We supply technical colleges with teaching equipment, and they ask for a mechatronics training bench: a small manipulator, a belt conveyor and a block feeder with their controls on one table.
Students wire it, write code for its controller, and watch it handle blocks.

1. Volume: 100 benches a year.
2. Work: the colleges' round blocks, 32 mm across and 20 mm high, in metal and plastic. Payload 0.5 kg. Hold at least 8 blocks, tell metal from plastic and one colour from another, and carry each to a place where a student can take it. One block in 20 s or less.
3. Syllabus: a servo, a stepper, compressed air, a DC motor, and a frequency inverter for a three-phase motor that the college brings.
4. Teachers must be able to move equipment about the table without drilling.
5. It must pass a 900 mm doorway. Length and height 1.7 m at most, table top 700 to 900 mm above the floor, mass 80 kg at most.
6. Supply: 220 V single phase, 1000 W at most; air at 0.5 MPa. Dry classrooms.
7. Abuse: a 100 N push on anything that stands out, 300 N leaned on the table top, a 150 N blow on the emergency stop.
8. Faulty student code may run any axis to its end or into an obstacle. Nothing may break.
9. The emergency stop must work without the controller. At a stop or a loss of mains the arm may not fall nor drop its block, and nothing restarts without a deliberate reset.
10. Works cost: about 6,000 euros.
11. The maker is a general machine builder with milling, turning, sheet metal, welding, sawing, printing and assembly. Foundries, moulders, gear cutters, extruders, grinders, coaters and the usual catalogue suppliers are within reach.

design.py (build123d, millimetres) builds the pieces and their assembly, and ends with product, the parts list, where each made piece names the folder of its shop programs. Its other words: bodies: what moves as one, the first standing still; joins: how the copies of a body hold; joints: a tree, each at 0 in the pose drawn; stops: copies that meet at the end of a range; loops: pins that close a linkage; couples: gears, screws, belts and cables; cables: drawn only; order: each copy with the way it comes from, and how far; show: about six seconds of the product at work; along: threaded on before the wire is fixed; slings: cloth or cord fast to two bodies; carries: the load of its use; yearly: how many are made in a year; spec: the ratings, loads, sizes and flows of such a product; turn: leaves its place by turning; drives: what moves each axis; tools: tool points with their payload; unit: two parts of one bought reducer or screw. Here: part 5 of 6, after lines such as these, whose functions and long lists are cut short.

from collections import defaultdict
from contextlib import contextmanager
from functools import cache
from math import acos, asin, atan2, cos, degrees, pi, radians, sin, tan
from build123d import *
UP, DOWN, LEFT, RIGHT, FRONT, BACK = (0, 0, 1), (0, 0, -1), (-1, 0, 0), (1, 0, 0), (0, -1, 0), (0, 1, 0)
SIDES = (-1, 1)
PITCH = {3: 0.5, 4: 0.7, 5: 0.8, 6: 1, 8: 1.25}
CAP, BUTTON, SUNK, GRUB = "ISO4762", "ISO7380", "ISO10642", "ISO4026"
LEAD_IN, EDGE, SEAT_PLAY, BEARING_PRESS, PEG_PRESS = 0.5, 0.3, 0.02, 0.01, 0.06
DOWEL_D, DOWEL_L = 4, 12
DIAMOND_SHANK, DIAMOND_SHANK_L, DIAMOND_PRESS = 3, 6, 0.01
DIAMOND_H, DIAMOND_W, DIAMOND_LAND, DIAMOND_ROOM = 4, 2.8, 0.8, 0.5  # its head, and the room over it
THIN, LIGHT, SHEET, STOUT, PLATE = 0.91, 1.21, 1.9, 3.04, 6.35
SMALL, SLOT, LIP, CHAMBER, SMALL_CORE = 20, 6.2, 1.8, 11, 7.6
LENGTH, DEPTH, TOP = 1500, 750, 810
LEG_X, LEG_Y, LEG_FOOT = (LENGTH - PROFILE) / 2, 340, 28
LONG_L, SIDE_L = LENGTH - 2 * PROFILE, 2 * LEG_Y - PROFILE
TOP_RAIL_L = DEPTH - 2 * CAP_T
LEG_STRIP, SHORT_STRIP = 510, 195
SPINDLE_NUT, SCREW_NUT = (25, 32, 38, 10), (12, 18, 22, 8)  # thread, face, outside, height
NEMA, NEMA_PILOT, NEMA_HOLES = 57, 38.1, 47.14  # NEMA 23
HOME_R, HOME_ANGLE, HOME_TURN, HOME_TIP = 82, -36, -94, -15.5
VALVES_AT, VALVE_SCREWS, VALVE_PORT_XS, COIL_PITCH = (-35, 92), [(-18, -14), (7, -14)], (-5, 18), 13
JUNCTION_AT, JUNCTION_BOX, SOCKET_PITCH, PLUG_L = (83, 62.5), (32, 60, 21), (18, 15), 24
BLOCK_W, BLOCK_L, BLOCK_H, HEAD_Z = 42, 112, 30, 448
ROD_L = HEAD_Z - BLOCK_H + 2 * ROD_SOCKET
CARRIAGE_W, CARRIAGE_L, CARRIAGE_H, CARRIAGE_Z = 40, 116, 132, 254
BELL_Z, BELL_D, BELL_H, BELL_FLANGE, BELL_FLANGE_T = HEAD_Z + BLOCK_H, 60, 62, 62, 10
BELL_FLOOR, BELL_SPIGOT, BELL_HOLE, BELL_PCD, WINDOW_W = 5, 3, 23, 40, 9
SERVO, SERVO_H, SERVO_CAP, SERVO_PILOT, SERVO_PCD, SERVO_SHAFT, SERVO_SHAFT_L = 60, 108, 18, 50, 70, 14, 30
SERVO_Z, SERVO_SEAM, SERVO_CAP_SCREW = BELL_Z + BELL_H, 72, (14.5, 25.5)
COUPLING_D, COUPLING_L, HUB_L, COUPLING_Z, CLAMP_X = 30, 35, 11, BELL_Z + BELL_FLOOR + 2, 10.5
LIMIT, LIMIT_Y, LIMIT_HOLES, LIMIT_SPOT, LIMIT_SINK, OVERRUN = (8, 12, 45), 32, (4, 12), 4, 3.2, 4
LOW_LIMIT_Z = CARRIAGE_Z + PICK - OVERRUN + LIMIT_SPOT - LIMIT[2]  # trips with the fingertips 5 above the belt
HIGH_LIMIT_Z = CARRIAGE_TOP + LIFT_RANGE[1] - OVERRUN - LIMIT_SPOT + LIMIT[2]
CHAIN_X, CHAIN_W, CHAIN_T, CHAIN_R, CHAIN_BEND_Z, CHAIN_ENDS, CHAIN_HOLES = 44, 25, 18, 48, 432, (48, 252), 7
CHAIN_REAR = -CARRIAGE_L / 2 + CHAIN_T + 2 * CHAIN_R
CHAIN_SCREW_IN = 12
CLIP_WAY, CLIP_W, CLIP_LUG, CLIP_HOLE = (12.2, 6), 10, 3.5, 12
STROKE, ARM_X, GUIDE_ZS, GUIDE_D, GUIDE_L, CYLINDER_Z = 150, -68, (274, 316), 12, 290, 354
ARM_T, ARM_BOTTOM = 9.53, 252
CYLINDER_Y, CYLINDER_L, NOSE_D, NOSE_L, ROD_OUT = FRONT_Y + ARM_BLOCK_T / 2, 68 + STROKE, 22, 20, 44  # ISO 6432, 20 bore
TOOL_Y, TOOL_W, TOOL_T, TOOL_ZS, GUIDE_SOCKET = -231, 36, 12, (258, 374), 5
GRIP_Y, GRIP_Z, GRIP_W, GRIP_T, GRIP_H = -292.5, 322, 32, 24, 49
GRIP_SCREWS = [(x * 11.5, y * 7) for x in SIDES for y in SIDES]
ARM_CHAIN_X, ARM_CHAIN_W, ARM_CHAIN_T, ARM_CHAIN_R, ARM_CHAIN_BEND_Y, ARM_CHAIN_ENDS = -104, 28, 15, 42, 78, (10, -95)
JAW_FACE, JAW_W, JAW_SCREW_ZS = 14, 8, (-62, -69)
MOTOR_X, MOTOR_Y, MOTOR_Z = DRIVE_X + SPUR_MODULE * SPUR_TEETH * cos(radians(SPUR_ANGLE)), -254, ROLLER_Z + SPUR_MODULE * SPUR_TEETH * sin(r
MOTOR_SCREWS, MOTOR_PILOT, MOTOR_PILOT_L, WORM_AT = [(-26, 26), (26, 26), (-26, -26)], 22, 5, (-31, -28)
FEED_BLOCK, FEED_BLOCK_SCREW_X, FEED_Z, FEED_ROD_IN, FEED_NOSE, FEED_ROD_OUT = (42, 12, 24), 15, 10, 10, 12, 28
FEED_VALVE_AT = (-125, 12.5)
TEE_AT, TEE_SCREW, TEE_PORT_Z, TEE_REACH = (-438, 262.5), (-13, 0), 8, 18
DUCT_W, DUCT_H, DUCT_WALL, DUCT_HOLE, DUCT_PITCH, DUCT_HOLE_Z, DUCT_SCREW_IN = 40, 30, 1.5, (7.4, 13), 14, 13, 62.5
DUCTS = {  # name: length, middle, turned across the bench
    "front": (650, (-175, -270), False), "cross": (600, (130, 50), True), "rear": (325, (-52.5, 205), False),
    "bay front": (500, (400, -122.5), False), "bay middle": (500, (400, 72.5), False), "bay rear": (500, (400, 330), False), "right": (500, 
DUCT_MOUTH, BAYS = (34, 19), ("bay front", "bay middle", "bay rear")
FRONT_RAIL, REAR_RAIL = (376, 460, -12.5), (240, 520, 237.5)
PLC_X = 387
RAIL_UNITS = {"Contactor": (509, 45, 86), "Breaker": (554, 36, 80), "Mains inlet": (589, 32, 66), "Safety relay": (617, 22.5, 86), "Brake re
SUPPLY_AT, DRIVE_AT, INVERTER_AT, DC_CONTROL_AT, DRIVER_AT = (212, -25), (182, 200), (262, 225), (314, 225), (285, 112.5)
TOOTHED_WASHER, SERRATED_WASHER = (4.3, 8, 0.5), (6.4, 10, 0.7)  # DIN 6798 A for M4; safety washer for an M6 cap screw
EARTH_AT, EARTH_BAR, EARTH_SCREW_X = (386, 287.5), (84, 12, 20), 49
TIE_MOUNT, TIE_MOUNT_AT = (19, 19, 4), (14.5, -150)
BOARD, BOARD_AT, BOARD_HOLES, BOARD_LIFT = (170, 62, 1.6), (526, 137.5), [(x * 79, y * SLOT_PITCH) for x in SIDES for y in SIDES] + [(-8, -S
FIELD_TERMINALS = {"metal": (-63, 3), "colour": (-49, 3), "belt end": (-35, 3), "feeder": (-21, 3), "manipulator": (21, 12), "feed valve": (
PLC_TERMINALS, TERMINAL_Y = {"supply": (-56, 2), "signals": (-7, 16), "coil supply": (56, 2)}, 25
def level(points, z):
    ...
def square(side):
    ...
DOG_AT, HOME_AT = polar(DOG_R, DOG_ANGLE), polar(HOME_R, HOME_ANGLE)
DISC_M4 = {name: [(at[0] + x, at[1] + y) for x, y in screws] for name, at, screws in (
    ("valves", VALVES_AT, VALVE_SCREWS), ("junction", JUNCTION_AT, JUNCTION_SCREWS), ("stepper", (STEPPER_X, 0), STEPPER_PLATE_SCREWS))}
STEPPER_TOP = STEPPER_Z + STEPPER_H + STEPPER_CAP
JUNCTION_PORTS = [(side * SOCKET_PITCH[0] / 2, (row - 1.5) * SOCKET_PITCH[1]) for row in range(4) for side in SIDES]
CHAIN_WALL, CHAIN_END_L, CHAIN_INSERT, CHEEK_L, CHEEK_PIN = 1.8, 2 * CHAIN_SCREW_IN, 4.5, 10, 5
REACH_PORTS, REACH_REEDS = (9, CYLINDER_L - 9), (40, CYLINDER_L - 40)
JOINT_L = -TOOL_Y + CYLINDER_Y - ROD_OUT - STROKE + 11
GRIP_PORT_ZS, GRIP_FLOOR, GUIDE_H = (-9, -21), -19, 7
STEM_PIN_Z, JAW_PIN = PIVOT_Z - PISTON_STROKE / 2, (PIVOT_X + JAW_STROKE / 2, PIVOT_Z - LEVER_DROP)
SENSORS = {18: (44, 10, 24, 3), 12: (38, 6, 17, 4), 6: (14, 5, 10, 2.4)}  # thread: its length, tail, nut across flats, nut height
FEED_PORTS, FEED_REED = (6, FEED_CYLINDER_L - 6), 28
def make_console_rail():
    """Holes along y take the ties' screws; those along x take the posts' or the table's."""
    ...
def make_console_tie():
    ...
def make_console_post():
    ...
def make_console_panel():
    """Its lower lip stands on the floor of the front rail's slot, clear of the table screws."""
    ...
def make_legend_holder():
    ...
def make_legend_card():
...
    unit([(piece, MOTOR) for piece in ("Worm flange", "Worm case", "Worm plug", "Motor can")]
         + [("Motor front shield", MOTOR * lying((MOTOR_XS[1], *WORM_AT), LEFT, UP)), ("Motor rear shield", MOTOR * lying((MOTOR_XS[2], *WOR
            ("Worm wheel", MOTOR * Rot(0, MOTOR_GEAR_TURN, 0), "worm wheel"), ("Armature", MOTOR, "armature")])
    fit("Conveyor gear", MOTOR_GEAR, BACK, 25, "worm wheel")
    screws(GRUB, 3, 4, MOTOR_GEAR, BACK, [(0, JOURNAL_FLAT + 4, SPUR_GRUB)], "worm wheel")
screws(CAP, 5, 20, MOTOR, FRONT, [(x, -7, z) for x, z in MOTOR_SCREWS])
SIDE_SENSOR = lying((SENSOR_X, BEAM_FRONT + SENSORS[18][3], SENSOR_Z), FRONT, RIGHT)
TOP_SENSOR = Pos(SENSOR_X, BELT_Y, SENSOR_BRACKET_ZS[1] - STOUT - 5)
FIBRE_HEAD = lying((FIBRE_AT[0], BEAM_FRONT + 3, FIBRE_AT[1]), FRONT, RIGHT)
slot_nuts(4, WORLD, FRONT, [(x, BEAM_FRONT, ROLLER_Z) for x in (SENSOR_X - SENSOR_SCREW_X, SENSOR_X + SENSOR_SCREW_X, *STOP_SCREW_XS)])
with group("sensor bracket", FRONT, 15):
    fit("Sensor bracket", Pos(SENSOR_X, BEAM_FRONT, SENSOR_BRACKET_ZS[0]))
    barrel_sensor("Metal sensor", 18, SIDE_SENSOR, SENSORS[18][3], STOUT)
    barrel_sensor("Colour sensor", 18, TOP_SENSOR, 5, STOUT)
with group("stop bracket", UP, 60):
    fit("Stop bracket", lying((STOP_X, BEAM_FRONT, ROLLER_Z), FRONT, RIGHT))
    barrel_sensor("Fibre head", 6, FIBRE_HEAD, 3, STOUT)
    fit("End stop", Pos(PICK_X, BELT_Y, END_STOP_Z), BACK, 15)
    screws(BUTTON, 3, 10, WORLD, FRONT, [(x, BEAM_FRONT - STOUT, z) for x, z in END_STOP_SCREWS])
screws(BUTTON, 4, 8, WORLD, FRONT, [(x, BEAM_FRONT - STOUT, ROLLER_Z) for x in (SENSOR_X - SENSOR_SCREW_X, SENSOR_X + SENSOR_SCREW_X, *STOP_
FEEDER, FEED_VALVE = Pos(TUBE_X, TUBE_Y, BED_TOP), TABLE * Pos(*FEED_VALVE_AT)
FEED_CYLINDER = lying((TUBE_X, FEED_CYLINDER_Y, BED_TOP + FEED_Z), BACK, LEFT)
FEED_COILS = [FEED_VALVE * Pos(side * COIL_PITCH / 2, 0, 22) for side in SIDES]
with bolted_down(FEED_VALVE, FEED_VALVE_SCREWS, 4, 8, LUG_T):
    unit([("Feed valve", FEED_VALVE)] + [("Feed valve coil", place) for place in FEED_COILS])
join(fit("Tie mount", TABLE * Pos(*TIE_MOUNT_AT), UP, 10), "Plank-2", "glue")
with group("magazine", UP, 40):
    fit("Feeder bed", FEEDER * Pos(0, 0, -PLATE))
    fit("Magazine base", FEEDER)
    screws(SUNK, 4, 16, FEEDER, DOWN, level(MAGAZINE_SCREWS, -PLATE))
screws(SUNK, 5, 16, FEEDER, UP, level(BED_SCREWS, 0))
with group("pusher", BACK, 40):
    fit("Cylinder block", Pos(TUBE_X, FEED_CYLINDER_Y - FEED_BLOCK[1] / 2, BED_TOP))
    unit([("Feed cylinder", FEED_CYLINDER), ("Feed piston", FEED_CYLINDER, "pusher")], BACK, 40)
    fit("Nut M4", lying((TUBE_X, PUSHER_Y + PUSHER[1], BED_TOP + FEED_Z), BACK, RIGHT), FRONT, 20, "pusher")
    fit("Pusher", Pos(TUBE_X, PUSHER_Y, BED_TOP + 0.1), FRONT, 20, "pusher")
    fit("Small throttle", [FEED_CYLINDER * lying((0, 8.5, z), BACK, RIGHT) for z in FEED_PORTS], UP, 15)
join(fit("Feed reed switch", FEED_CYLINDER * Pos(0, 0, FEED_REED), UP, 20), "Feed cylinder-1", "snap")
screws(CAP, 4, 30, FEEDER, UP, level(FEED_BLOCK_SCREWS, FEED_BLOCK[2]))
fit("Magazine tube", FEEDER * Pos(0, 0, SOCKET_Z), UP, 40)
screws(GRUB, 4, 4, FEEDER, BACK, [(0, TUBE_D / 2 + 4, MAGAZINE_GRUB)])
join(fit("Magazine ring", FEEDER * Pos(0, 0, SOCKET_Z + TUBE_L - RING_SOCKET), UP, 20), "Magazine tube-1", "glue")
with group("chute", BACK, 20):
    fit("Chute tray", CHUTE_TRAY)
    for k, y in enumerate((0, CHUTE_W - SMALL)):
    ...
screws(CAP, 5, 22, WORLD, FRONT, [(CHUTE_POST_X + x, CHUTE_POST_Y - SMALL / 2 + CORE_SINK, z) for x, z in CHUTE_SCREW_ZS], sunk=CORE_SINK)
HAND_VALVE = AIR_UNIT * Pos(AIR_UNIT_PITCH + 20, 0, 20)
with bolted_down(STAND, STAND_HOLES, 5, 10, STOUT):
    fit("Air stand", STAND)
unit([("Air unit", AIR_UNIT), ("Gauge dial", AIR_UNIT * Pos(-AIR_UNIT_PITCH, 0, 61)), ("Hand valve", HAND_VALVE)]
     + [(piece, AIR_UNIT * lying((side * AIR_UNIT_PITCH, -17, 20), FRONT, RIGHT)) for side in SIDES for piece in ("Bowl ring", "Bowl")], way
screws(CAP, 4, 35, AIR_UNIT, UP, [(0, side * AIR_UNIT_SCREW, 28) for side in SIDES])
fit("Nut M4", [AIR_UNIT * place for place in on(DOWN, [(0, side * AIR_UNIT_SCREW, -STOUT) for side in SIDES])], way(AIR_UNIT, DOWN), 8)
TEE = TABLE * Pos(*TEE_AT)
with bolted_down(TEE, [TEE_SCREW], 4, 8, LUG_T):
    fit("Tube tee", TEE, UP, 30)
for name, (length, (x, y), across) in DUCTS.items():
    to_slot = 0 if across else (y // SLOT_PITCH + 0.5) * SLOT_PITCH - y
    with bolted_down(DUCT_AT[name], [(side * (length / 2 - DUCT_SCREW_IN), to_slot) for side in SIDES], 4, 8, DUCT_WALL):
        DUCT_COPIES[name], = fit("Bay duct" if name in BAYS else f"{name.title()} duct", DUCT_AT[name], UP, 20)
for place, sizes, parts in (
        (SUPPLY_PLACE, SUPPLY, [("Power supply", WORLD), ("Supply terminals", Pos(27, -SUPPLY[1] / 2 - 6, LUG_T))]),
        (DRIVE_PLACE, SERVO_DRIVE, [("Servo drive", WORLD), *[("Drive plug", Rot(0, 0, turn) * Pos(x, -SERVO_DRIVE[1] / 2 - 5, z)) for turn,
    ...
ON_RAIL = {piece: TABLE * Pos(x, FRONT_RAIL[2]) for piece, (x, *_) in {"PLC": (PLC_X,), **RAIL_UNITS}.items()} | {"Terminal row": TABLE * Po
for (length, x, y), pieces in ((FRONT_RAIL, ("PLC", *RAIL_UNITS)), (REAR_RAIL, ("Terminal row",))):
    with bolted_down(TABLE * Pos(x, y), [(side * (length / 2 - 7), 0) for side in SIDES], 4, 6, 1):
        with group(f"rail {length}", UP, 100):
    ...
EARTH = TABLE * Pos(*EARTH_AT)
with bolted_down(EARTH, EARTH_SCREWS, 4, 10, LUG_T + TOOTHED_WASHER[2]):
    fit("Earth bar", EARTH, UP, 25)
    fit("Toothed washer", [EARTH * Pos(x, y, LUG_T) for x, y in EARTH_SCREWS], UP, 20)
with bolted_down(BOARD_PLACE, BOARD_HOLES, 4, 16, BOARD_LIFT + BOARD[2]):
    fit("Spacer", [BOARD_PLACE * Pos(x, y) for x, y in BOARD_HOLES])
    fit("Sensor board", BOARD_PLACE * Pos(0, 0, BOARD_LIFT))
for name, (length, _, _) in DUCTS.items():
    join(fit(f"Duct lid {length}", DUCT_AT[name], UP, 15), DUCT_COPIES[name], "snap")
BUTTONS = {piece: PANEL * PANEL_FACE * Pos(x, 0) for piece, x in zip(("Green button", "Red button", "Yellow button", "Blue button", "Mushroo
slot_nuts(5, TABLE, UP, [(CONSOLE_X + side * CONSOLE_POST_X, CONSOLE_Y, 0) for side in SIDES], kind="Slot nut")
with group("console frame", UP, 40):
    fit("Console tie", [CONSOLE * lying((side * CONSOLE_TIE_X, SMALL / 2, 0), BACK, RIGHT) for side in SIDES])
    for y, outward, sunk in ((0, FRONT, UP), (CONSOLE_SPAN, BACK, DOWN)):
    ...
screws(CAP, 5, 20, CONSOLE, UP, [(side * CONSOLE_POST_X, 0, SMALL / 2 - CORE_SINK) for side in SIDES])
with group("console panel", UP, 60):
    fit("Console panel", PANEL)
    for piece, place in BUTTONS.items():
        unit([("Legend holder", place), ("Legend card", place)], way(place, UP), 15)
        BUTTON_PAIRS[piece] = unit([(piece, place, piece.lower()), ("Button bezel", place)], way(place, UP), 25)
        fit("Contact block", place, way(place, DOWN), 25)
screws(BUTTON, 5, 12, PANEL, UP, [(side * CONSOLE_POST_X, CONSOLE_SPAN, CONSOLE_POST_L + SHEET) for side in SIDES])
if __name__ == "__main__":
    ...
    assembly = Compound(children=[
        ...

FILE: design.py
        *[place * make_plc() for place in PLACES["PLC"]],  # PLC
        *[place * make_terminal_strip(24, 7, 12, 18) for place in PLACES["PLC terminals"]],  # PLC terminals
        *[place * make_rail_unit(*RAIL_UNITS["Contactor"][1:]) for place in PLACES["Contactor"]],  # Contactor
        *[place * make_rail_unit(*RAIL_UNITS["Breaker"][1:]) for place in PLACES["Breaker"]],  # Breaker
        *[place * make_rail_unit(*RAIL_UNITS["Mains inlet"][1:]) for place in PLACES["Mains inlet"]],  # Mains inlet
        *[place * make_rail_unit(*RAIL_UNITS["Safety relay"][1:]) for place in PLACES["Safety relay"]],  # Safety relay
        *[place * make_rail_unit(*RAIL_UNITS["Brake relay"][1:]) for place in PLACES["Brake relay"]],  # Brake relay
        *[place * make_mounting_rail(240) for place in PLACES["Mounting rail 240"]],  # Mounting rail 240
        *[place * make_terminal_row() for place in PLACES["Terminal row"]],  # Terminal row
        *[place * make_earth_bar() for place in PLACES["Earth bar"]],  # Earth bar
        *[place * make_toothed_washer(*TOOTHED_WASHER) for place in PLACES["Toothed washer"]],  # Toothed washer
        *[place * make_screw(BUTTON, 4, 10) for place in PLACES["Button screw M4x10"]],  # Button screw M4x10
        *[place * make_spacer() for place in PLACES["Spacer"]],  # Spacer
        *[place * make_sensor_board() for place in PLACES["Sensor board"]],  # Sensor board
        *[place * make_duct_lid(650) for place in PLACES["Duct lid 650"]],  # Duct lid 650
        *[place * make_duct_lid(600) for place in PLACES["Duct lid 600"]],  # Duct lid 600
        *[place * make_duct_lid(325) for place in PLACES["Duct lid 325"]],  # Duct lid 325
        *[place * make_duct_lid(500) for place in PLACES["Duct lid 500"]],  # Duct lid 500
        *[place * make_console_tie() for place in PLACES["Console tie"]],  # Console tie
        *[place * make_console_rail() for place in PLACES["Console rail"]],  # Console rail
        *[place * make_console_post() for place in PLACES["Console post"]],  # Console post
        *[place * make_console_panel() for place in PLACES["Console panel"]],  # Console panel
        *[place * make_legend_holder() for place in PLACES["Legend holder"]],  # Legend holder
        *[place * make_legend_card() for place in PLACES["Legend card"]],  # Legend card
        *[place * make_button_bezel() for place in PLACES["Button bezel"]],  # Button bezel
        *[place * make_button_cap() for place in PLACES["Green button"]],  # Green button
        *[place * make_contact_block() for place in PLACES["Contact block"]],  # Contact block
        *[place * make_button_cap() for place in PLACES["Red button"]],  # Red button
        *[place * make_button_cap() for place in PLACES["Yellow button"]],  # Yellow button
        *[place * make_button_cap() for place in PLACES["Blue button"]],  # Blue button
        *[place * make_mushroom() for place in PLACES["Mushroom"]],  # Mushroom
    ])


def made(material, finish, *names):
    return {name: {"folder": name.lower().replace(" ", "_"), "material": material, "finish": finish} for name in names}


def bought(what, material, **parts):
    """The parts of one article, as name=(finish, grams) or (finish, grams, threads)."""
    return {name.replace("_", " "): {"bought": what, "material": material, "finish": part[0], "grams": part[1], **({"threads": part[2]} if len(part) > 2 else {})} for name, part in parts.items()}


def article(name, what, material, *part):
    return bought(what, material, **{name: part})


def thread(male, d, pitch, start, end):
    return {"male": male, "d": d, "pitch": pitch, "from": list(start), "to": list(end)}


def nut_threads(m, normal, points, depth, pitch=None):
    return [thread(False, m, pitch or PITCH[m], point, Vector(point) - Vector(normal) * depth) for point in points]


def stud(d, pitch, z0, z1):
    return [thread(True, d, pitch, (0, 0, z0), (0, 0, z1))]


def chain_inserts(thickness):
    return nut_threads(3, BACK, [(x * CHAIN_HOLES, thickness / 2, CHAIN_SCREW_IN) for x in SIDES], CHAIN_INSERT)


def hinge(name, base, frame, axis, at=(0, 0, 0), moves=None, **more):
    return {"name": name, "type": "hinge", "on": base, "moves": moves or name, "at": spot(frame, *at), "axis": way(frame, axis), **more}


def slide(name, base, frame, axis, at=(0, 0, 0), moves=None, **more):
    return {**hinge(name, base, frame, axis, at, moves, **more), "type": "slide"}


ALU, EXTRUDED, ALU_SHEET, STEEL, STAINLESS, ACETAL = "aluminium 6061-T6", "aluminium 6063-T6", "aluminium 5052-H32", "steel C45", "stainless steel 304", "acetal (POM)"
SILVER, BLACK, WHITE, GREY, DARK, GREEN = "aluminium", "black plastic", "white plastic", "#b9bcc0 plastic", "#3c4046 plastic", "#3f9e62 plastic"
SENSOR_PITCH = {18: 1, 12: 1, 6: 0.75}

PIECES = {
    **made(EXTRUDED, SILVER, "Leg", "Side rail", "Long rail", "Top rail", "Plank", "Conveyor beam", "Conveyor post", "Feeder post", "Chute post", "Chute rail", "Console rail", "Console tie", "Console post"),
    **made(ALU, SILVER, "Bearing housing", "Foot block", "Head block", "Carriage", "Coupling housing", "Arm plate", "Front block", "Mid block", "Tail block", "Tool plate",
           "Gripper bracket", "Roller plate", "Tension block", "Gear case", "End stop", "Cylinder block", "Magazine base", "Magazine ring"),
    **made(ALU, "#2a2c2e paint", "Base plate", "Disc"),
    **made(ALU, "#c8322d paint", "Finger"),
    **made(ALU_SHEET, "#d3d6df paint", "Apron"),
    **made(ALU_SHEET, SILVER, "Name plate", "Foot plate", "Feeder bed", "Chain bracket", "Chain tray", "Chain carrier", "Sensor bracket", "Stop bracket", "Switch bracket", "Chute tray", "Chute side", "Console panel"),
    **made(ALU_SHEET, "black paint", "Chain post"),
    **made("steel DC01", "black paint", "Motor bracket", "Stepper plate"),
    **made(STAINLESS, "stainless steel", "Air stand"),
    **made(STEEL, "blackened steel", "Fixed gear", "Pinion", "Conveyor gear", "Spindle", "Stop sleeve"),
    **made(STEEL, "steel", "Drive roller", "Tail roller"),
    **made(ACETAL, WHITE, "Pusher"), **made(ACETAL, BLACK, "Pinion guard"),
    **made("acrylic", "#e4e4e8 plastic", "Magazine tube"),
    **made("FR4", "green plastic", "Sensor board"),
    **{name: {"bought": f"{standard} M{m}x{length}", **({"finish": "blackened steel"} if standard == CAP and length >= 25 else {})} for name, (standard, m, length) in SCREW_KINDS.items()},
    **{f"Nut M{m}": {"bought": f"ISO4032 M{m}"} for m in (3, 4, 8)}, "Thin nut M8": {"bought": "ISO4035 M8"}, "Dowel": {"bought": f"ISO2338 {DOWEL_D}x{DOWEL_L}"},
    "Tail bearing inner ring": {"bought": "BEARING 6000"}, "Tail bearing outer ring": {"bought": "BEARING 6000"},
    "Roller bearing inner ring": {"bought": "BEARING 688"}, "Roller bearing outer ring": {"bought": "BEARING 688"},
    **bought("sealed angular contact ball bearing 7205, 25 x 52 x 15", "steel", Spindle_bearing_inner_ring=("steel", 45), Spindle_bearing_outer_ring=("steel", 85)),
    **bought("sealed angular contact ball bearing 7001, 12 x 28 x 8", "steel", Screw_bearing_inner_ring=("steel", 7), Screw_bearing_outer_ring=("steel", 15)),
    **{k: v for name, sizes, what in (("Slot nut", (3, 4, 5), "sprung and serrated"), ("Hammer nut", (4, 5), "serrated")) for m in sizes
       for k, v in article(f"{name} M{m}", f"hammer nut M{m} for a 6 mm slot, {what}", "steel", "zinc steel", 0.8, nut_threads(m, UP, [(0, 0, -LIP)], 3.2)).items()},
    **article("Spindle shim", "shim ring DIN 988 42 x 52 x 0.5", "steel", "steel", 2.8), **article("Screw shim", "shim ring DIN 988 22 x 28 x 0.5", "steel", "steel", 0.9),
    **article("Serrated washer", "serrated safety washer for M6", "steel", "zinc steel", 0.25), **article("Tie mount", "self-adhesive tie mount 19 x 19", "PA6", WHITE, 0.6),
    **{k: v for n in (SHORT_STRIP, LEG_STRIP, SIDE_L, TOP_RAIL_L, LONG_L - 2) for k, v in article(f"Slot strip {n}", f"cover strip for an 8 mm slot, {n} long", "PVC", "#14161f plastic", round(n * 0.02)).items()},
    **{k: v for name, (n, _, _) in DUCTS.items() for k, v in (article("Bay duct" if name in BAYS else f"{name.title()} duct", f"slotted {name.split()[0]} wiring duct 40 x 30, {n} long", "PVC", GREY, round(n * 0.16))
                                                              | article(f"Duct lid {n}", f"lid for a 40 mm wiring duct, {n} long", "PVC", GREY, round(n * 0.08))).items()},
    **{k: v for n, _, _ in (FRONT_RAIL, REAR_RAIL) for k, v in article(f"Mounting rail {n}", f"top-hat rail 35 x 7.5, {n} long", "steel", "zinc steel", round(n * 0.35)).items()},
    **{k: v for d in SENSORS for k, v in article(f"Sensor nut M{d}", f"sensor nut M{d} x {SENSOR_PITCH[d]}", "brass", BLACK if d == 18 else "chrome", d / 4, nut_threads(d, DOWN, [(0, 0, 0)], SENSORS[d][3], SENSOR_PITCH[d])).items()},
    **{k: v for name, d, what in (("Home sensor", 12, "inductive sensor M12"), ("Metal sensor", 18, "inductive sensor M18"), ("Colour sensor", 18, "photoelectric colour sensor M18"), ("Fibre head", 6, "diffuse photoelectric sensor M6"))
       for k, v in article(name, f"{what}, NPN, 24 V 15 mA", "brass", "chrome", round(d * d / 7), stud(d, SENSOR_PITCH[d], 0, SENSORS[d][0])).items()},
    **article("Foot", "levelling foot M8, 32 across", "steel", BLACK, 35, stud(8, 1.25, 17, LEG_FOOT + 20)),
    **article("Leg cap", "end cap 30 x 30 with a hole", "PA6", BLACK, 2),
    **article("End cap 30", "end cap 30 x 30", "PA6", BLACK, 3), **article("End cap 20", "end cap 20 x 20", "PA6", DARK, 1.5), **article("End cap 20 x 40", "end cap 20 x 40", "PA6", DARK, 3),
    **article("Tube tee", "push-in tee for 6 mm tube, with a foot", "PBT", BLACK, 7),
    **article("Cable clip", "cable clamp for two 6 mm cables", "PA6", BLACK, 0.8), **article("Spacer", "spacer 9 x 4.3 x 8", "PA6", WHITE, 0.5),
    **article("Diamond pin", f"hardened diamond locating pin, head {DOWEL_D - SEAT_PLAY:g} x {DIAMOND_H}, shank {DIAMOND_SHANK} r6 x {DIAMOND_SHANK_L}", "steel", "steel", 0.55),
    **article("Key", "parallel key DIN 6885 4 x 4 x 16", "steel", "steel", 2),
    **article("Spindle nut", "locknut KMK 5, M25 x 1.5, with locking screw", "steel", "steel", 40, nut_threads(SPINDLE_NUT[0], UP, [(0, 0, 0)], SPINDLE_NUT[3], 1.5)),

    **article("Journal nut", "shaft locknut M12 x 1, with locking screw", "steel", "steel", 15, nut_threads(SCREW_NUT[0], UP, [(0, 0, 0)], SCREW_NUT[3], 1)),
    **article("Earth bar", "earth terminal bar, 6 ways, 6 mm2", "brass", "zinc steel", 170), **article("Toothed washer", "toothed lock washer DIN 6798 A for M4", "steel", "zinc steel", 0.1),
    **bought("NEMA 23 stepper motor 24 V 3 A 1.2 N m with 10:1 planetary gearbox", "steel", Gearbox_case=("#161c26 paint", 380, nut_threads(4, DOWN, level(square(NEMA_HOLES), STOUT), 10)), Gearbox_flange=(SILVER, 80),
             Gearbox_output=("steel", 250), Stepper_stator=("black paint", 430), Stepper_cap=(SILVER, 90), Stepper_rotor=("steel", 220)),
    **bought("AC servo motor 200 W 220 V 1.5 A 3000 rpm 0.64 N m with encoder and 24 V brake", "steel", Servo_stator=("black paint", 720), Servo_rotor=("steel", 300), Servo_brake=("steel", 300), Servo_encoder=(BLACK, 80),
             Encoder_screw=("zinc steel", 1.3)),
    **bought("ball screw 16 x 5, C7, with flanged nut and machined ends", "steel", Ball_screw=("steel", 660, stud(12, 1, BELL_Z - BELL_SPIGOT - 1, BELL_Z + 6)), Ball_nut=("steel", 170)),
    **bought("jaw coupling 30 x 35 with clamp hubs, bores 10 and 14", "aluminium", Coupling_spider=("red plastic", 5),
             Screw_hub=(SILVER, 22, nut_threads(3, BACK, [(CLAMP_X, -0.6, HUB_L / 2)], 10)), Motor_hub=(SILVER, 20, nut_threads(3, BACK, [(CLAMP_X, -0.6, COUPLING_L - HUB_L / 2)], 10))),
    **article("Lift rod", f"hardened linear shaft 20 h6 x {ROD_L}, ends tapped M8", "steel", "chrome", 1080, nut_threads(8, DOWN, [(0, 0, 0)], 20) + nut_threads(8, UP, [(0, 0, ROD_L)], 20)),
    **article("Reach rod", f"hardened linear shaft 12 h6 x {GUIDE_L}, one end tapped M6", "steel", "chrome", 255, nut_threads(6, DOWN, [(0, 0, 0)], 15)),
    **article("Lift bushing", "sealed linear ball bushing LM20UU", "steel", "steel", 87), **article("Reach bushing", "sealed linear ball bushing LM12UU", "steel", "steel", 42),
    **article("Buffer", "polyurethane buffer ring 26.4 x 18 x 12", "TPU", "#d8d4c4 plastic", 4), **article("Rod wiper", "rod wiper 12 x 21 x 7 with a 26 collar", "rubber NBR", "black rubber", 2.5),
    **article("Limit switch", "flat inductive limit switch, 3 mm range on all metals, NPN, 24 V 15 mA", "PBT", GREY, 12),
    **bought("cable chain 14 x 21, radius 48, with end brackets", "PA6", Lift_chain=(BLACK, 120), Lift_chain_end=(BLACK, 7, chain_inserts(CHAIN_T))),
    **bought("cable chain 11 x 24, radius 42, with end brackets", "PA6", Reach_chain=(BLACK, 60), Reach_chain_end=(BLACK, 7, chain_inserts(ARM_CHAIN_T))),
    **bought("air cylinder ISO 6432 20 x 150, magnetic, with end bumpers", "stainless steel", Reach_piston=("chrome", 95, stud(8, 1.25, -ROD_OUT - STROKE, 20 - ROD_OUT - STROKE)),
             Reach_cylinder=("stainless steel", 210, stud(NOSE_D, 1.5, -NOSE_L, 0) + nut_threads(9.7, BACK, [(0, 13.5, z) for z in REACH_PORTS], 7, 0.907))),
    **bought("air cylinder ISO 6432 10 x 50, magnetic, with end bumpers", "stainless steel", Feed_piston=("chrome", 12, stud(4, 0.7, -FEED_ROD_OUT, 15 - FEED_ROD_OUT)),
             Feed_cylinder=("stainless steel", 45, stud(FEED_NOSE, 1.25, -FEED_NOSE, 0) + nut_threads(5, BACK, [(0, 8.5, z) for z in FEED_PORTS], 4.8))),
    **article("Nose nut", "cylinder nut M22 x 1.5", "steel", "zinc steel", 16, nut_threads(NOSE_D, DOWN, [(0, 0, 0)], 8, 1.5)),
    **article("Floating joint", "floating joint M8", "steel", "zinc steel", 50, stud(8, 1.25, -TOOL_T - 8, -2) + nut_threads(8, UP, [(0, 0, JOINT_L)], 13)),
    **article("Reach throttle", "meter-in one-way flow control G1/8 for 4 mm tube", "brass", "chrome", 18, stud(9.7, 0.907, -6, 0)),
    **article("Small throttle", "meter-in one-way flow control M5 for 4 mm tube", "brass", DARK, 8, stud(5, 0.8, -4, 0)),
    **article("Reach reed switch", "reed switch 24 V with clip for a 20 mm cylinder", "PA6", BLACK, 10), **article("Feed reed switch", "reed switch 24 V with clip for a 10 mm cylinder", "PA6", BLACK, 8),
    **bought("parallel gripper air cylinder, 16 bore, 8 stroke, lever type", "aluminium", Gripper_body=(SILVER, 68, nut_threads(3, UP, level(GRIP_SCREWS, 0), 10) + nut_threads(5, RIGHT, [(GRIP_W / 2, 0, z) for z in GRIP_PORT_ZS], 4.5)),
             Gripper_plug=(SILVER, 3), Gripper_piston=("steel", 11), Gripper_lever=("steel", 2), Gripper_pin=("steel", 1), Gripper_guide=("stainless steel", 20),
             Gripper_jaw=("stainless steel", 12, nut_threads(3, RIGHT, [(JAW_FACE, 0, z) for z in JAW_SCREW_ZS], 5))),
    **bought("valve manifold with a 5/3 exhaust-centre and a double-solenoid 5/2 valve, 24 V 2.5 W", "aluminium", Valve_block=(SILVER, 170), Valve_coil=(BLACK, 35)),
    **bought("5/3 exhaust-centre solenoid valve 24 V 2.5 W on a sub-base", "aluminium", Feed_valve=(SILVER, 60), Feed_valve_coil=(BLACK, 35)),
    **article("Junction box", "8-way M8 sensor and valve junction box with two supplies, 24 V 2 A", "PA6", BLACK, 70, nut_threads(8, UP, level(JUNCTION_PORTS, JUNCTION_BOX[2]), 6, 1)),
    **article("Sensor plug", "moulded M8 plug, 4 poles, 24 V 3 A", "PA6", BLACK, 4, stud(8, 1, -5, 0)),
    **article("Belt", "endless PVC conveyor belt 38 x 1.2 x 1440", "PVC", "#f2eedf rubber", 80),
    **bought("DC motor 24 V 25 W 3000 rpm with 50:1 worm gearbox", "steel", Worm_flange=(SILVER, 80), Worm_case=("black paint", 260), Worm_plug=("zinc steel", 10), Worm_wheel=("steel", 110),
             Motor_can=("black paint", 560), Motor_front_shield=(SILVER, 45), Motor_rear_shield=(SILVER, 55), Armature=("steel", 380)),
    **bought("air filter, regulator and lubricator G1/4 with gauge and hand valve", "aluminium", Air_unit=("black paint", 380), Gauge_dial=(WHITE, 3), Bowl_ring=(SILVER, 8), Bowl=("clear", 22), Hand_valve=("#e3e1d8 plastic", 25)),
    **bought("switching power supply 220 V to 24 V 10 A", "aluminium", Power_supply=(SILVER, 480), Supply_terminals=(WHITE, 15)),
    **bought("AC servo drive 220 V 200 W, 4.5 A peak, with safe torque off", "PC", Servo_drive=("#2b2c2e plastic", 950), Drive_plug=(WHITE, 10), Drive_terminals=(GREY, 20)),
    **bought("frequency inverter 220 V 0.4 kW", "PC", Inverter=(BLACK, 800), Inverter_terminals=(GREEN, 10), Inverter_mains_terminals=(GREEN, 5)),
    **bought("DC motor controller 24 V 5 A", "PC", DC_controller=(BLACK, 250), Controller_terminals=(GREEN, 3)),
    **bought("microstepping driver 24 V 4.2 A", "aluminium", Stepper_driver=("black paint", 280), Driver_terminals=(GREEN, 3), Driver_signal_terminals=(GREY, 3), Driver_plug=(WHITE, 3)),
    **bought("PLC 220 V, 24 inputs, 16 transistor outputs, two pulse channels", "PC", PLC=("#4c545c plastic", 560), PLC_terminals=(GREY, 30)),
    **article("Contactor", "contactor 9 A with a 24 V coil", "PA6", GREY, 320), **article("Breaker", "residual-current circuit breaker 230 V 6 A 30 mA", "PA6", WHITE, 200),
    **article("Safety relay", "two-channel safety relay 24 V with monitored reset and four 6 A contacts", "PA6", "#e8c828 plastic", 200), **article("Brake relay", "interface relay 24 V 6 A with suppressor", "PA6", GREY, 35),
    **article("Mains inlet", "appliance inlet 250 V 10 A with an earth terminal that clamps its top-hat rail", "PA6", BLACK, 70),
    **article("Terminal row", "row of 25 double-level terminals 24 A, three with fuses, one for earth", "PA6", GREY, 220),
    **bought("legend holder with card for a 22 mm button", "PA6", Legend_holder=(BLACK, 2), Legend_card=(WHITE, 0.3)),
    **bought("22 mm push button switch with contact block, 2 NC 1 NO 24 V 3 A; the mushroom latches until it is turned", "PA6", Button_bezel=("chrome", 18, stud(22, 1, -14, 0)), Green_button=("#22b08a plastic", 3), Red_button=("#cf2f3c plastic", 3),
             Yellow_button=("#e8a628 plastic", 3), Blue_button=("#1d2a55 plastic", 3), Mushroom=("#bf2c38 plastic", 12), Contact_block=(DARK, 30, nut_threads(22, UP, [(0, 0, -SHEET)], 13, 1))),
}
for material, parts in {"PA6": ("Supply terminals", "Driver terminals", "Driver signal terminals", "Driver plug", "Hand valve"), "PC": ("Bowl", "Gauge dial"), "TPU": ("Coupling spider",), "aluminium": ("Worm flange", "Stepper cap", "Gearbox flange")}.items():
    for part in parts:
        PIECES[part]["material"] = material

# ---------------------------------------------------------------- cables and tubes

LEAD_BLACK, LEAD_GREY, LEAD_BLUE, LEAD_EARTH, TUBE_BLUE = "black rubber", "#8d9096 rubber", "#1f3f8f rubber", "#8fb52a rubber", "#1d8fd1 plastic"
BEND, DUCT_Z, CABLES = 3.4, TOP + DUCT_HOLE_Z, []


def rounded(corners, radius):
    """Straight from corner to corner and round each in an arc, as (point, direction)."""
    points = [Vector(corner) for corner in corners]
    points = [b for a, b in zip([None, *points], points) if a is None or (b - a).length > 0.01]
    points = [points[0], *(b for a, b, c in zip(points, points[1:], points[2:]) if (b - a).get_angle(c - b) > 0.1), points[-1]]
    legs = [b - a for a, b in zip(points, points[1:])]
    cuts = [0, *(tan(radians(a.get_angle(b)) / 2) for a, b in zip(legs, legs[1:])), 0]
    marks = [(points[0], legs[0])]
    for k in range(1, len(legs)):
        back = cuts[k] * min(radius, *(legs[n].length / (cuts[n] + cuts[n + 1]) for n in (k - 1, k)))
        marks += [(points[k] - legs[k - 1].normalized() * back, legs[k - 1]), (points[k] + legs[k].normalized() * back, legs[k])]
    marks.append((points[-1], legs[-1]))
    return [(b, heading.normalized()) for (a, _), (b, heading) in zip([(None, None), *marks], marks) if a is None or (b - a).length > 1]


def cable(d, finish, *runs, radius=0):
    """Each run is (body, corners) or (body, corners, radius); between two runs the cable hangs free."""
    CABLES.append({"d": d, "finish": finish, "through": [[body, [round(v, 2) for v in point], [round(v, 4) for v in heading]]
                                                         for body, corners, *own in runs for point, heading in rounded(corners, max(own or [radius or 2 * BEND * d]))]})


def placed(frame, *points):
    return [spot(frame, *point) for point in points]


def on_disc(*points):
    return placed(TURNTABLE, *points)


def duct_hole(duct, near):
    length, middle, across = DUCTS[duct]
    return min((middle[across] + at for at in duct_holes(length)), key=lambda at: abs(at - near))


def into(duct, *corners, rise=0):
    """From the last corner square through the duct's nearest hole, with a step down on the way if it lies higher."""
    _, (_, y), _ = DUCTS[duct]
    x, start, z = corners[-1]
    wall, x, level_z = y + DUCT_W / 2 * (1 if start > y else -1), duct_hole(duct, x), DUCT_Z + rise
    steep = z - level_z > 20
    step_down = [(x, start + (wall - start) * part, at) for part, at in ((0.5 if steep else 0.3, z), (0.5 if steep else 0.8, level_z))] * (z != level_z)
    return duct, [*corners[:-1], (x, start, z), *step_down, (x, wall, level_z)]


def ducted(start, end, lane=0, via="cross"):
    """From a duct's hole or open end along the ducts to another."""
    names = list(dict.fromkeys([start[0], *[via] * (start[0] != end[0]), end[0]]))
    line = lambda name: DUCTS[name][1][not DUCTS[name][2]] + lane
    middle = lambda name, point: (line(name), point[1], point[2]) if DUCTS[name][2] else (point[0], line(name), point[2])
    crossings = [middle(a, middle(b, start[1][-1])) for a, b in zip(names, names[1:])]
    return [*start[1], middle(start[0], start[1][-1]), *crossings, middle(end[0], end[1][-1]), *end[1][::-1]]


def wire(d, finish, start, end, lane=0, via="cross"):
    cable(d, finish, ("frame", ducted(start, end, lane, via)), radius=BEND * d)


def at_rail_unit(piece, x, side):
    return into("bay middle" if side > 0 else "bay front", spot(ON_RAIL[piece], x, side * 40, 38))


def at_plc(x, side):
    return into("bay middle" if side > 0 else "bay front", (PLC_X + x, FRONT_RAIL[2] + side * 45, TOP + 55))


def at_row(x):
    return into("bay rear", (REAR_RAIL[1] + x, REAR_RAIL[2] + TERMINALS[1] / 2, TOP + 28))


def at_supply(x, rise=0):
    return into("bay front", (SUPPLY_AT[0] + x, SUPPLY_AT[1] - SUPPLY[1] / 2 - 12, DUCT_Z + rise), rise=rise)


def at_board(name):
    return into("bay middle", (BOARD_AT[0] + FIELD_TERMINALS[name][0], BOARD_AT[1] - TERMINAL_Y - 4.5, DUCT_Z))


def at_driver(k):
    y = DRIVER_AT[1] + 7 * (k - 1)
    x = duct_hole("bay middle", DRIVER_AT[0] + DRIVER[1] / 2 + 32 + k * DUCT_PITCH)
    return "bay middle", [(DRIVER_AT[0] + DRIVER[1] / 2 + 6, y, DUCT_Z), (x, y, DUCT_Z), (x, DUCTS["bay middle"][1][1] + DUCT_W / 2, DUCT_Z)]


def at_controller(x, rise):
    return into("bay rear", (DC_CONTROL_AT[0] + x, DC_CONTROL_AT[1] + DC_CONTROL[1] / 2 + 6, DUCT_Z + rise), rise=rise)


def at_inverter(x, k):
    y, z, lane = INVERTER_AT[1] - INVERTER[1] / 2, TOP + INVERTER[2] - 9, duct_hole("bay middle", 211 + k * DUCT_PITCH)
    x += INVERTER_AT[0]
    return "bay middle", [(x, y, z), (x, y - 18 - 8 * k, z), (x, y - 18 - 8 * k, DUCT_Z), (lane, y - 18 - 8 * k, DUCT_Z), (lane, DUCTS["bay middle"][1][1] + DUCT_W / 2, DUCT_Z)]


def behind_unit(at, sizes, x=0):
    return into("bay rear", (at[0] + x, at[1] + sizes[1] / 2, DUCT_Z))


# Mains, earth and 24 V
wire(4, LEAD_GREY, at_rail_unit("Mains inlet", 0, -1), at_rail_unit("Breaker", 7, -1), 4)
EARTHED = [(behind_unit(DRIVE_AT, SERVO_DRIVE), 12, "cross"), (behind_unit(INVERTER_AT, INVERTER), -8, "cross"), (at_supply(13, 3.5), 8, "cross"), (at_plc(-78, 1), -12, "cross"),
           (at_rail_unit("Mains inlet", 0, 1), -4, "right"), (at_row(-71), -8, "right")]
for x, (start, lane, via) in zip(EARTH_WAYS, EARTHED):
    wire(3, LEAD_EARTH, start, into("bay rear", spot(EARTH, x, EARTH_BAR[1] / 2, DUCT_HOLE_Z)), lane, via)
wire(4, LEAD_GREY, at_rail_unit("Breaker", 7, 1), at_rail_unit("Contactor", 10, 1), 4)
wire(4, LEAD_GREY, at_rail_unit("Breaker", -7, -1), at_supply(13, -3), -4)
wire(4, LEAD_GREY, at_supply(27, -3), at_plc(-78, -1), 4)
wire(4, LEAD_GREY, at_rail_unit("Contactor", 10, -1), into("bay middle", (DRIVE_AT[0] + 15, DRIVE_AT[1] - SERVO_DRIVE[1] / 2 - 12, TOP + 18)), -4)
wire(4, LEAD_GREY, at_rail_unit("Contactor", -4, -1), at_inverter(-4, 0), 0)
wire(4, LEAD_GREY, behind_unit(INVERTER_AT, INVERTER, 19), at_row(-43), 4)
wire(4, LEAD_BLUE, at_supply(41, -3), at_row(-57), 4)
wire(4, LEAD_BLUE, at_row(69), at_rail_unit("Contactor", -4, 1), 0, "right")
wire(4, LEAD_BLUE, at_rail_unit("Contactor", -18, -1), at_driver(1), -4, "right")
wire(4, LEAD_BLUE, at_rail_unit("Contactor", -18, 1), at_controller(-5, 3), 4, "right")
for x, _ in PLC_TERMINALS.values():
    cable(5, LEAD_GREY, ("frame", [(BOARD_AT[0] + x, BOARD_AT[1] + TERMINAL_Y + 4.5, DUCT_Z), (BOARD_AT[0] + x, REAR_RAIL[2] - TERMINALS[1] / 2, DUCT_Z)]))

# Stop circuit and brake
wire(4, LEAD_GREY, at_rail_unit("Safety relay", 0, 1), at_row(83), 8, "right")
cable(4, LEAD_BLUE, ("frame", [spot(ON_RAIL[piece], x, y, 56) for piece, x, y in (("Safety relay", 0, -40), ("Safety relay", 0, -60), ("Contactor", 17, -60), ("Contactor", 17, -40))]))
wire(4, LEAD_BLUE, at_rail_unit("Brake relay", 0, 1), at_row(13), -8, "right")
wire(4, LEAD_BLUE, at_rail_unit("Brake relay", 0, -1), into("bay rear", (DRIVE_AT[0] - 14, DRIVE_AT[1] + SERVO_DRIVE[1] / 2 + 10, TOP + 56)), 8)

# Control lines
wire(6, LEAD_GREY, at_plc(62, -1), at_row(-1), 4, "right")
wire(3, LEAD_BLUE, at_plc(-36, 1), at_driver(2), -8)
wire(3, LEAD_BLUE, at_plc(-22, 1), at_controller(-5, -3), -8)
wire(3, LEAD_BLUE, at_plc(-8, 1), at_inverter(16, 1), 8)
DRIVE_TOP = TOP + SERVO_DRIVE[2]
cable(9, LEAD_BLACK, ("frame", [(DRIVE_AT[0] + 11, DRIVE_AT[1] + 30, DRIVE_TOP + 54), (DRIVE_AT[0] + 11, 230, 1064), (250, 230, 1106), (322, 240, 1118), (336, 255, 1025), (262, 294, 940), (262, 294, 850),
                                (REAR_RAIL[1] - 84, 294, 850), (REAR_RAIL[1] - 84, REAR_RAIL[2] + TERMINALS[1] / 2, 838)]))


# Console: the buttons are looped through, with a common 24 V lead, and three cables carry them and the stop button to the terminal row
def behind(button, x, drop=0, y=0):
    return spot(BUTTONS[button], x, y, -44 - drop)


for near, far in (("Green button", "Red button"), ("Red button", "Yellow button")):
    cable(3, LEAD_BLUE, ("frame", [behind(near, 5), behind(near, 5, 14), behind(far, -5, 14), behind(far, -5)]))
cable(3, LEAD_BLUE, ("frame", [behind(button, -5, drop, -12) for button, drop in (("Green button", 0), ("Green button", 14), ("Blue button", 14), ("Blue button", 0))]))
RIGHT_DUCT_X, RIGHT_DUCT_END = DUCTS["right"][1][0], DUCTS["right"][1][1] - DUCTS["right"][0] / 2
for button, lane, row_x, loop in (("Yellow button", 3, 27, [(575, -205, 975), (680, -195, 968), (712, -190, 925), (662, -190, 860)]),
                                  ("Blue button", 7, 41, [(600, -197, 975), (698, -187, 968), (722, -182, 920), (670, -182, 860)]),
                                  ("Mushroom", 11, 55, [(590, -205, 996), (715, -195, 985), (785, -190, 900), (745, -190, DUCT_Z + 8), (710, -190, DUCT_Z)])):
    x, y, z = behind(button, 5, 30)
    entry = [(RIGHT_DUCT_X + lane, loop[-1][1], DUCT_Z), (RIGHT_DUCT_X + lane, RIGHT_DUCT_END, DUCT_Z)]
    row = into("bay rear", (REAR_RAIL[1] + row_x, REAR_RAIL[2] + TERMINALS[1] / 2, DUCT_Z))
    cable(7, LEAD_BLACK, ("frame", [behind(button, 5), (x, y, z), (x, loop[0][1], z + 30), *loop, *entry]), ("frame", ducted(("right", [(RIGHT_DUCT_X + lane, 0, DUCT_Z)]), row, lane, "right"), BEND * 7), radius=60)

# Conveyor and feeder
FRONT_DUCT_Y, FRONT_DUCT_END = DUCTS["front"][1][1], DUCTS["front"][1][0] - DUCTS["front"][0] / 2
wire(5, LEAD_BLACK, ("front", [spot(MOTOR, 20, -42, WORM_AT[1] - 8), (MOTOR_X + 44, MOTOR_Y - 42, TOP + 4), (MOTOR_X + 110, MOTOR_Y - 30, TOP + 4), (FRONT_DUCT_END - 30, FRONT_DUCT_Y - 4, TOP + 4), (FRONT_DUCT_END, FRONT_DUCT_Y - 4, DUCT_Z - 3)]), at_controller(9, 0), -4)


def from_belt(name, lane, *corners):
    x, y = duct_hole("front", corners[-1][0]), FRONT_DUCT_Y + DUCT_W / 2
    wire(3.5, LEAD_BLACK, ("front", [*corners, (x, y + 15, DUCT_Z + 30), (x, y + 15, DUCT_Z), (x, y, DUCT_Z)]), at_board(name), lane)


SENSOR_L, FIBRE_L = sum(SENSORS[18][:2]), sum(SENSORS[6][:2])
from_belt("metal", -6, *placed(SIDE_SENSOR, (0, 0, SENSOR_L), (0, 0, SENSOR_L + 16), (-8, -42, SENSOR_L + 16)))
from_belt("colour", 6, *placed(TOP_SENSOR, (0, 0, SENSOR_L), (0, 0, SENSOR_L + 14), (4, -32, SENSOR_L + 14), (16, -50, -20)))
cable(3, LEAD_BLACK, ("frame", [*placed(FIBRE_HEAD, (0, 0, FIBRE_L), (0, 0, FIBRE_L + 11)), (-470, -246, 880), (-470, -244, 834), (-391, -242, 834), (-391, -238, 914), (-469, -235, 914), (-469, -235, 870)], 40),
      ("frame", ducted(("front", [(duct_hole("front", -469), y, z) for y, z in ((-235, 850), (-235, DUCT_Z), (FRONT_DUCT_Y + DUCT_W / 2, DUCT_Z))]), at_board("belt end")), BEND * 3))
CROSS_WALL, TIE = DUCTS["cross"][1][0] - DUCT_W / 2, TABLE * Pos(*TIE_MOUNT_AT, TIE_MOUNT[2])
for name, y, corners in (("feeder", -160, [*placed(FEED_CYLINDER, (0, 11, FEED_REED + 12), (0, 11, FEED_REED + 26), (-50, 11, FEED_REED + 26)), (-10, -50, 830), *placed(TIE, (-28, -2, 1.5), (20, -2, 1.5))]),
                         ("feed valve", -146, [*placed(FEED_COILS[1], (0, 15.5, 21), (0, 15.5, 34), (54, 15.5, 30)), (0, -40, 820), *placed(TIE, (-22, 2, 1.5), (20, 2, 1.5))])):
    wire(3, LEAD_BLACK, ("cross", [*corners, *[(x, duct_hole("cross", y), DUCT_Z) for x in (CROSS_WALL - 25, CROSS_WALL)]]), at_board(name), 8)

# From the turntable: four cables are clamped on it and on the table, and lie in slack loops between
REAR_DUCT_Y, REAR_DUCT_END = DUCTS["rear"][1][1], DUCTS["rear"][1][0] - DUCTS["rear"][0] / 2


def through_clip(place, x):
    return placed(place, *[(x, y, CLIP_WAY[1] / 2) for y in (-25, 25)])


def slack_loop(clip, x):
    """The loops lie one inside the other, deep enough for both ends of the turn."""
    lane = 14 * clip + 7 * (x > 0)
    entry = spot(TABLE_CLIPS[clip], x, 70 - lane, CLIP_WAY[1] / 2)
    return [(-394 - lane, 280, TOP + 42 + 10 * clip), (-395 - lane, 345 + lane, TOP + 16), (entry[0], 345 + lane, TOP + 4), entry, spot(TABLE_CLIPS[clip], x, 0, CLIP_WAY[1] / 2)]


def past_clip(clip, x):
    return placed(TABLE_CLIPS[clip], *[(x, y, CLIP_WAY[1] / 2) for y in (-6, -25)])


SERVO_LEADS = (([(SERVO / 2 + 7, 0, SERVO_Z + 42), (SERVO / 2 + 7, 0, SERVO_Z + 14), (126, 6, 500), (124, 40, 440), (81, POST_REAR + 3, 410)], -3.05,
                [(-205, 266, 856), (-110, 262, 850), (40, 280, 834), (110, 298, 862), (DRIVE_AT[0] - 14, 312, 880), (DRIVE_AT[0] - 14, DRIVE_AT[1] + SERVO_DRIVE[1] / 2 + 10, 880)]),
               ([(SERVO / 2 + 6, 0, SERVO_Z + SERVO_H - 7), (SERVO / 2 + 20, 0, SERVO_Z + SERVO_H - 7), (108, 6, 570), (118, 20, 460), (75, POST_REAR + 3, 416)], 3.05,
                [(-205, 274, 848), (-110, 270, 843), (40, 288, 830), (130, 318, 868), (300, 312, 868), (300, 292, 956), (DRIVE_AT[0] + 11, 176, 1085), (DRIVE_AT[0] + 11, 176, DRIVE_TOP + 26)]))
for loop, x, table_run in SERVO_LEADS:
    post_run = [*through_clip(POST_CLIPS[1], -x), *through_clip(POST_CLIPS[0], -x)[:1], *placed(POST_CLIPS[0], (-x, 42, CLIP_WAY[1] / 2), (-x, 48, 38))]
    cable(6, LEAD_BLACK, ("turntable", on_disc(*loop) + post_run), ("frame", slack_loop(1, x), BEND * 6), ("frame", past_clip(1, x) + table_run), radius=90)
for d, x, corners, end in ((6, -3.05, [*placed(STEPPER, (0, NEMA / 2 + 5.5, STEPPER_TOP - 9), (0, 100, STEPPER_TOP - 9)), spot(DISC_CLIP_AT, -3.05, 42, CLIP_WAY[1] / 2)], at_driver(0)),
                           (6, 3.05, [*placed(JUNCTION, (JUNCTION_BOX[0] / 2 + 4, 0, 10), (44, 0, 10)), spot(DISC_CLIP_AT, 3.05, 80, CLIP_WAY[1] / 2)], at_board("manipulator"))):
    entry = ("rear", [*slack_loop(0, x), *past_clip(0, x), (REAR_DUCT_END - 25, REAR_DUCT_Y - 4.5, DUCT_Z + x), (REAR_DUCT_END, REAR_DUCT_Y - 4.5, DUCT_Z + x)])
    cable(d, LEAD_BLACK, ("turntable", [*corners, *placed(DISC_CLIP_AT, (x, -28, CLIP_WAY[1] / 2), (x - 24, -50, CLIP_WAY[1] / 2))]), ("frame", ducted(entry, end, -4.5)), radius=BEND * d)


def from_junction(plug, rise, *corners):
    return [*placed(PLUGS[plug], (0, 0, PLUG_L), (0, 0, PLUG_L + rise)), *on_disc(*corners)]


HOME_TAIL = HOME_TIP + sum(SENSORS[12][:2])
cable(3, LEAD_BLACK, ("turntable", from_junction("home", 12, (122, 40, 57), (122, -42, 46), (*HOME_AT, 46), (*HOME_AT, HOME_TAIL))))
LIMIT_X = (BLOCK_W + LIMIT[0]) / 2
cable(3, LEAD_BLACK, ("turntable", from_junction("lower limit", 12, (46, 33, 57), (38, 12, 36), *[(LIMIT_X, y, LOW_LIMIT_Z + 8) for y in (-8, LIMIT[1] / 2 - LIMIT_Y)])))
cable(3, LEAD_BLACK, ("turntable", from_junction("upper limit", 25, *[(CHAIN_X + 15, y, z) for y, z in ((CHAIN_REAR - 2, 100), (CHAIN_REAR - 2, 385), (POST_REAR + 2, 410))],
                                                 *[(LIMIT_X, y, HIGH_LIMIT_Z - LIMIT[2] + 11) for y in (POST_REAR + 2, LIMIT[1] / 2 + LIMIT_Y)])), radius=BEND * 3)
for plug, coil, x, z in (("reach valve", VALVE_COILS[1], 90, 76), ("gripper valve", VALVE_COILS[3], 104, 72)):
    cable(3, LEAD_BLACK, ("turntable", [*from_junction(plug, z - JUNCTION_BOX[2] - PLUG_L, (x, VALVES_AT[1] + 21.5, z)), *placed(coil, (0, 15.5, z - 40), (0, 15.5, 21))]), radius=BEND * 3)
for body, pair in (("turntable", VALVE_COILS[:2]), ("turntable", VALVE_COILS[2:]), ("frame", FEED_COILS)):  # a valve's lead is looped through to its second coil
    cable(2, LEAD_BLACK, (body, [spot(pair[k], 0, y, 13) for k, y in ((0, 19), (0, 26), (1, 26), (1, 19))]))


# Through the chains
def lift_chain_runs(x, outward, before, after):
    """x from the chain's middle; outward from its middle line."""
    rear, front, top = CHAIN_REAR - CHAIN_T / 2 + outward, CHAIN_T / 2 - CARRIAGE_L / 2 - outward, CHAIN_BEND_Z + CHAIN_R + outward
    x, (_, y, low), loop = CHAIN_X + x, before[-1], after[0][2]
    foot = spot(TURNTABLE, x, rear, CHAIN_ENDS[0] + CHAIN_END_L)
    return (("turntable", [*before, (foot[0], y, low), (*foot[:2], low), foot]),
            ("carriage", on_disc((x, rear, CHAIN_BEND_Z), (x, rear, top), (x, front, top), (x, front, loop), *after)))


def from_valve(x, z, low):
    outer = z < 30
    front, top, back = (-30, 92, 40) if outer else (-25.5, 87, 35)
    return placed(VALVES, (x, -13, z), (x, front, z), (x, front, top), (x, back, top), (x, back, low))


PORT_Z, REED_Z = CYLINDER_Z + 23.3, CYLINDER_Z + 15
cable(4, TUBE_BLUE, *lift_chain_runs(-7.5, -3.5, from_valve(VALVE_PORT_XS[0], 34, 20), [(24, -76, 230), (-37, -76, 230), (-37, CYLINDER_Y + REACH_PORTS[0], 230),
                                                                         (-37, CYLINDER_Y + REACH_PORTS[0], PORT_Z), (ARM_X + 16, CYLINDER_Y + REACH_PORTS[0], PORT_Z)]), radius=CHAIN_R)
cable(4, TUBE_BLUE, *lift_chain_runs(-2.5, -3.5, from_valve(VALVE_PORT_XS[0], 23, 20), [(28, -81, 230), (-42, -81, 230), (-42, 0, 230), (-42, 0, PORT_Z), (-42, 80, PORT_Z),
                                                                         (ARM_X, 130, PORT_Z), (ARM_X, CYLINDER_Y + REACH_PORTS[1] - 16, PORT_Z)]), radius=CHAIN_R)
for plug, x, (down_x, down_y), rest in (("arm out", -4, (-48, 12), [(-48, 50, REED_Z), (ARM_X, 50, REED_Z), (ARM_X, CYLINDER_Y + REACH_REEDS[0] + 12, REED_Z)]),
                                        ("arm in", 4, (-53, 6), [(-53, 80, REED_Z), (ARM_X, 110, REED_Z), (ARM_X, CYLINDER_Y + REACH_REEDS[1] - 12, REED_Z)])):
    cable(3, LEAD_BLACK, *lift_chain_runs(x, 1.5, from_junction(plug, 10, *[(CHAIN_X + x, 94 + x / 2, z) for z in (55, 30)]), [(30 + x, -86, 236), (down_x, -86, 236), (down_x, down_y, 236), (down_x, down_y, REED_Z), *rest]), radius=CHAIN_R)
LOWER_RUN_Z, GRIP_SIDE = ARM_BOTTOM + ARM_CHAIN_T / 2 + 1.5, ARM_X + GRIP_W / 2 + 7
UPPER_RUN_Z = LOWER_RUN_Z + 2 * ARM_CHAIN_R
for x, z, lane, rest in ((2.5, 34, -3, [(GRIP_SIDE, GRIP_Y, 362), (GRIP_SIDE, GRIP_Y, GRIP_Z + GRIP_PORT_ZS[0] + 14)]),
                         (7.5, 23, -8, [(GRIP_SIDE + 2, GRIP_Y + 30, 360), (GRIP_SIDE, GRIP_Y + 30, GRIP_Z + GRIP_PORT_ZS[1]), (GRIP_SIDE, GRIP_Y + 14, GRIP_Z + GRIP_PORT_ZS[1])])):
    lane += ARM_CHAIN_X
    loop = [(x, -110 - x, 221), (-70, -120 - x, 221), (lane, -100, LOWER_RUN_Z), *[(lane, ARM_CHAIN_BEND_Y + ARM_CHAIN_R, at) for at in (LOWER_RUN_Z, UPPER_RUN_Z)], (lane, ARM_CHAIN_BEND_Y, UPPER_RUN_Z)]
    reach = on_disc((lane, ARM_CHAIN_ENDS[1] + CHAIN_END_L, UPPER_RUN_Z), (lane, ARM_CHAIN_ENDS[1] - 14, UPPER_RUN_Z), (lane + 4, -150, 380), (ARM_X - x, -232, 386), *rest)
    cable(4, TUBE_BLUE, *lift_chain_runs(x, -3.5, from_valve(VALVE_PORT_XS[1], z, 26), loop), ("arm", reach), radius=CHAIN_R)

# Air supply and feeder
cable(6, TUBE_BLUE, ("frame", [spot(HAND_VALVE, 47, 0, 0), spot(HAND_VALVE, 80, 0, 0), *placed(TEE, (0, 0, 102), (0, 0, TEE_PORT_Z + TEE_REACH))]), radius=45)
HOSE_COIL = [(-10 + 22 * x, 62 + 22 * y, 3.2 + 2.5 * k) for k, (x, y) in enumerate(([(1, 1), (-1, 1), (-1, -1), (1, -1)] * 2)[:6])]  # pays out as the turntable turns
cable(6, TUBE_BLUE, ("frame", placed(TEE, (0, TEE_REACH, TEE_PORT_Z), (0, 27, TEE_PORT_Z), (12, 48, 3.2), *HOSE_COIL, (-32, 30, 26), (-30, 5, 42))),
      ("turntable", placed(VALVES, (-50, 45, 12), (-50, 25, 16), (-50, 0, 16))), radius=45)
cable(6, TUBE_BLUE, ("frame", [*placed(TEE, (TEE_REACH, 0, TEE_PORT_Z), (40, 0, TEE_PORT_Z)), (-370, 234, TOP + 3.2), (-262, 234, TOP + 3.2), (-228, 175, TOP + 3.2), (-160, 165, TOP + 3.2),
                               *placed(FEED_VALVE, (0, 90, 12), (0, 20, 12))]))
for port, side in zip(FEED_PORTS, SIDES):
    x, y, z = spot(FEED_CYLINDER, 14, 15.5, port)
    front = -62 - 10 * side
    cable(4, TUBE_BLUE, ("frame", [(x, y, z), (x - 28 - 3 * side, y, z), (x - 28 - 3 * side, FEED_VALVE_AT[1] + front, TOP + 12), *placed(FEED_VALVE, (6 * side, front, 12), (6 * side, -19, 12))]))

GRIP_SLOTS = [(hand, frame, pin, reach) for hand, frame in HANDS for pin, reach in (("gripper piston", (0, 0, STEM_PIN_Z)), (f"{hand} jaw", (JAW_PIN[0], 0, JAW_PIN[1])))]
DROP, CHUTE_TURN = -140, -55  # the taught place over the chute

product = {
    "name": "Manipulator training bench",
    "yearly": 100,
    "pieces": PIECES,

    "bodies": dict(BODIES),
    "joins": JOINS,
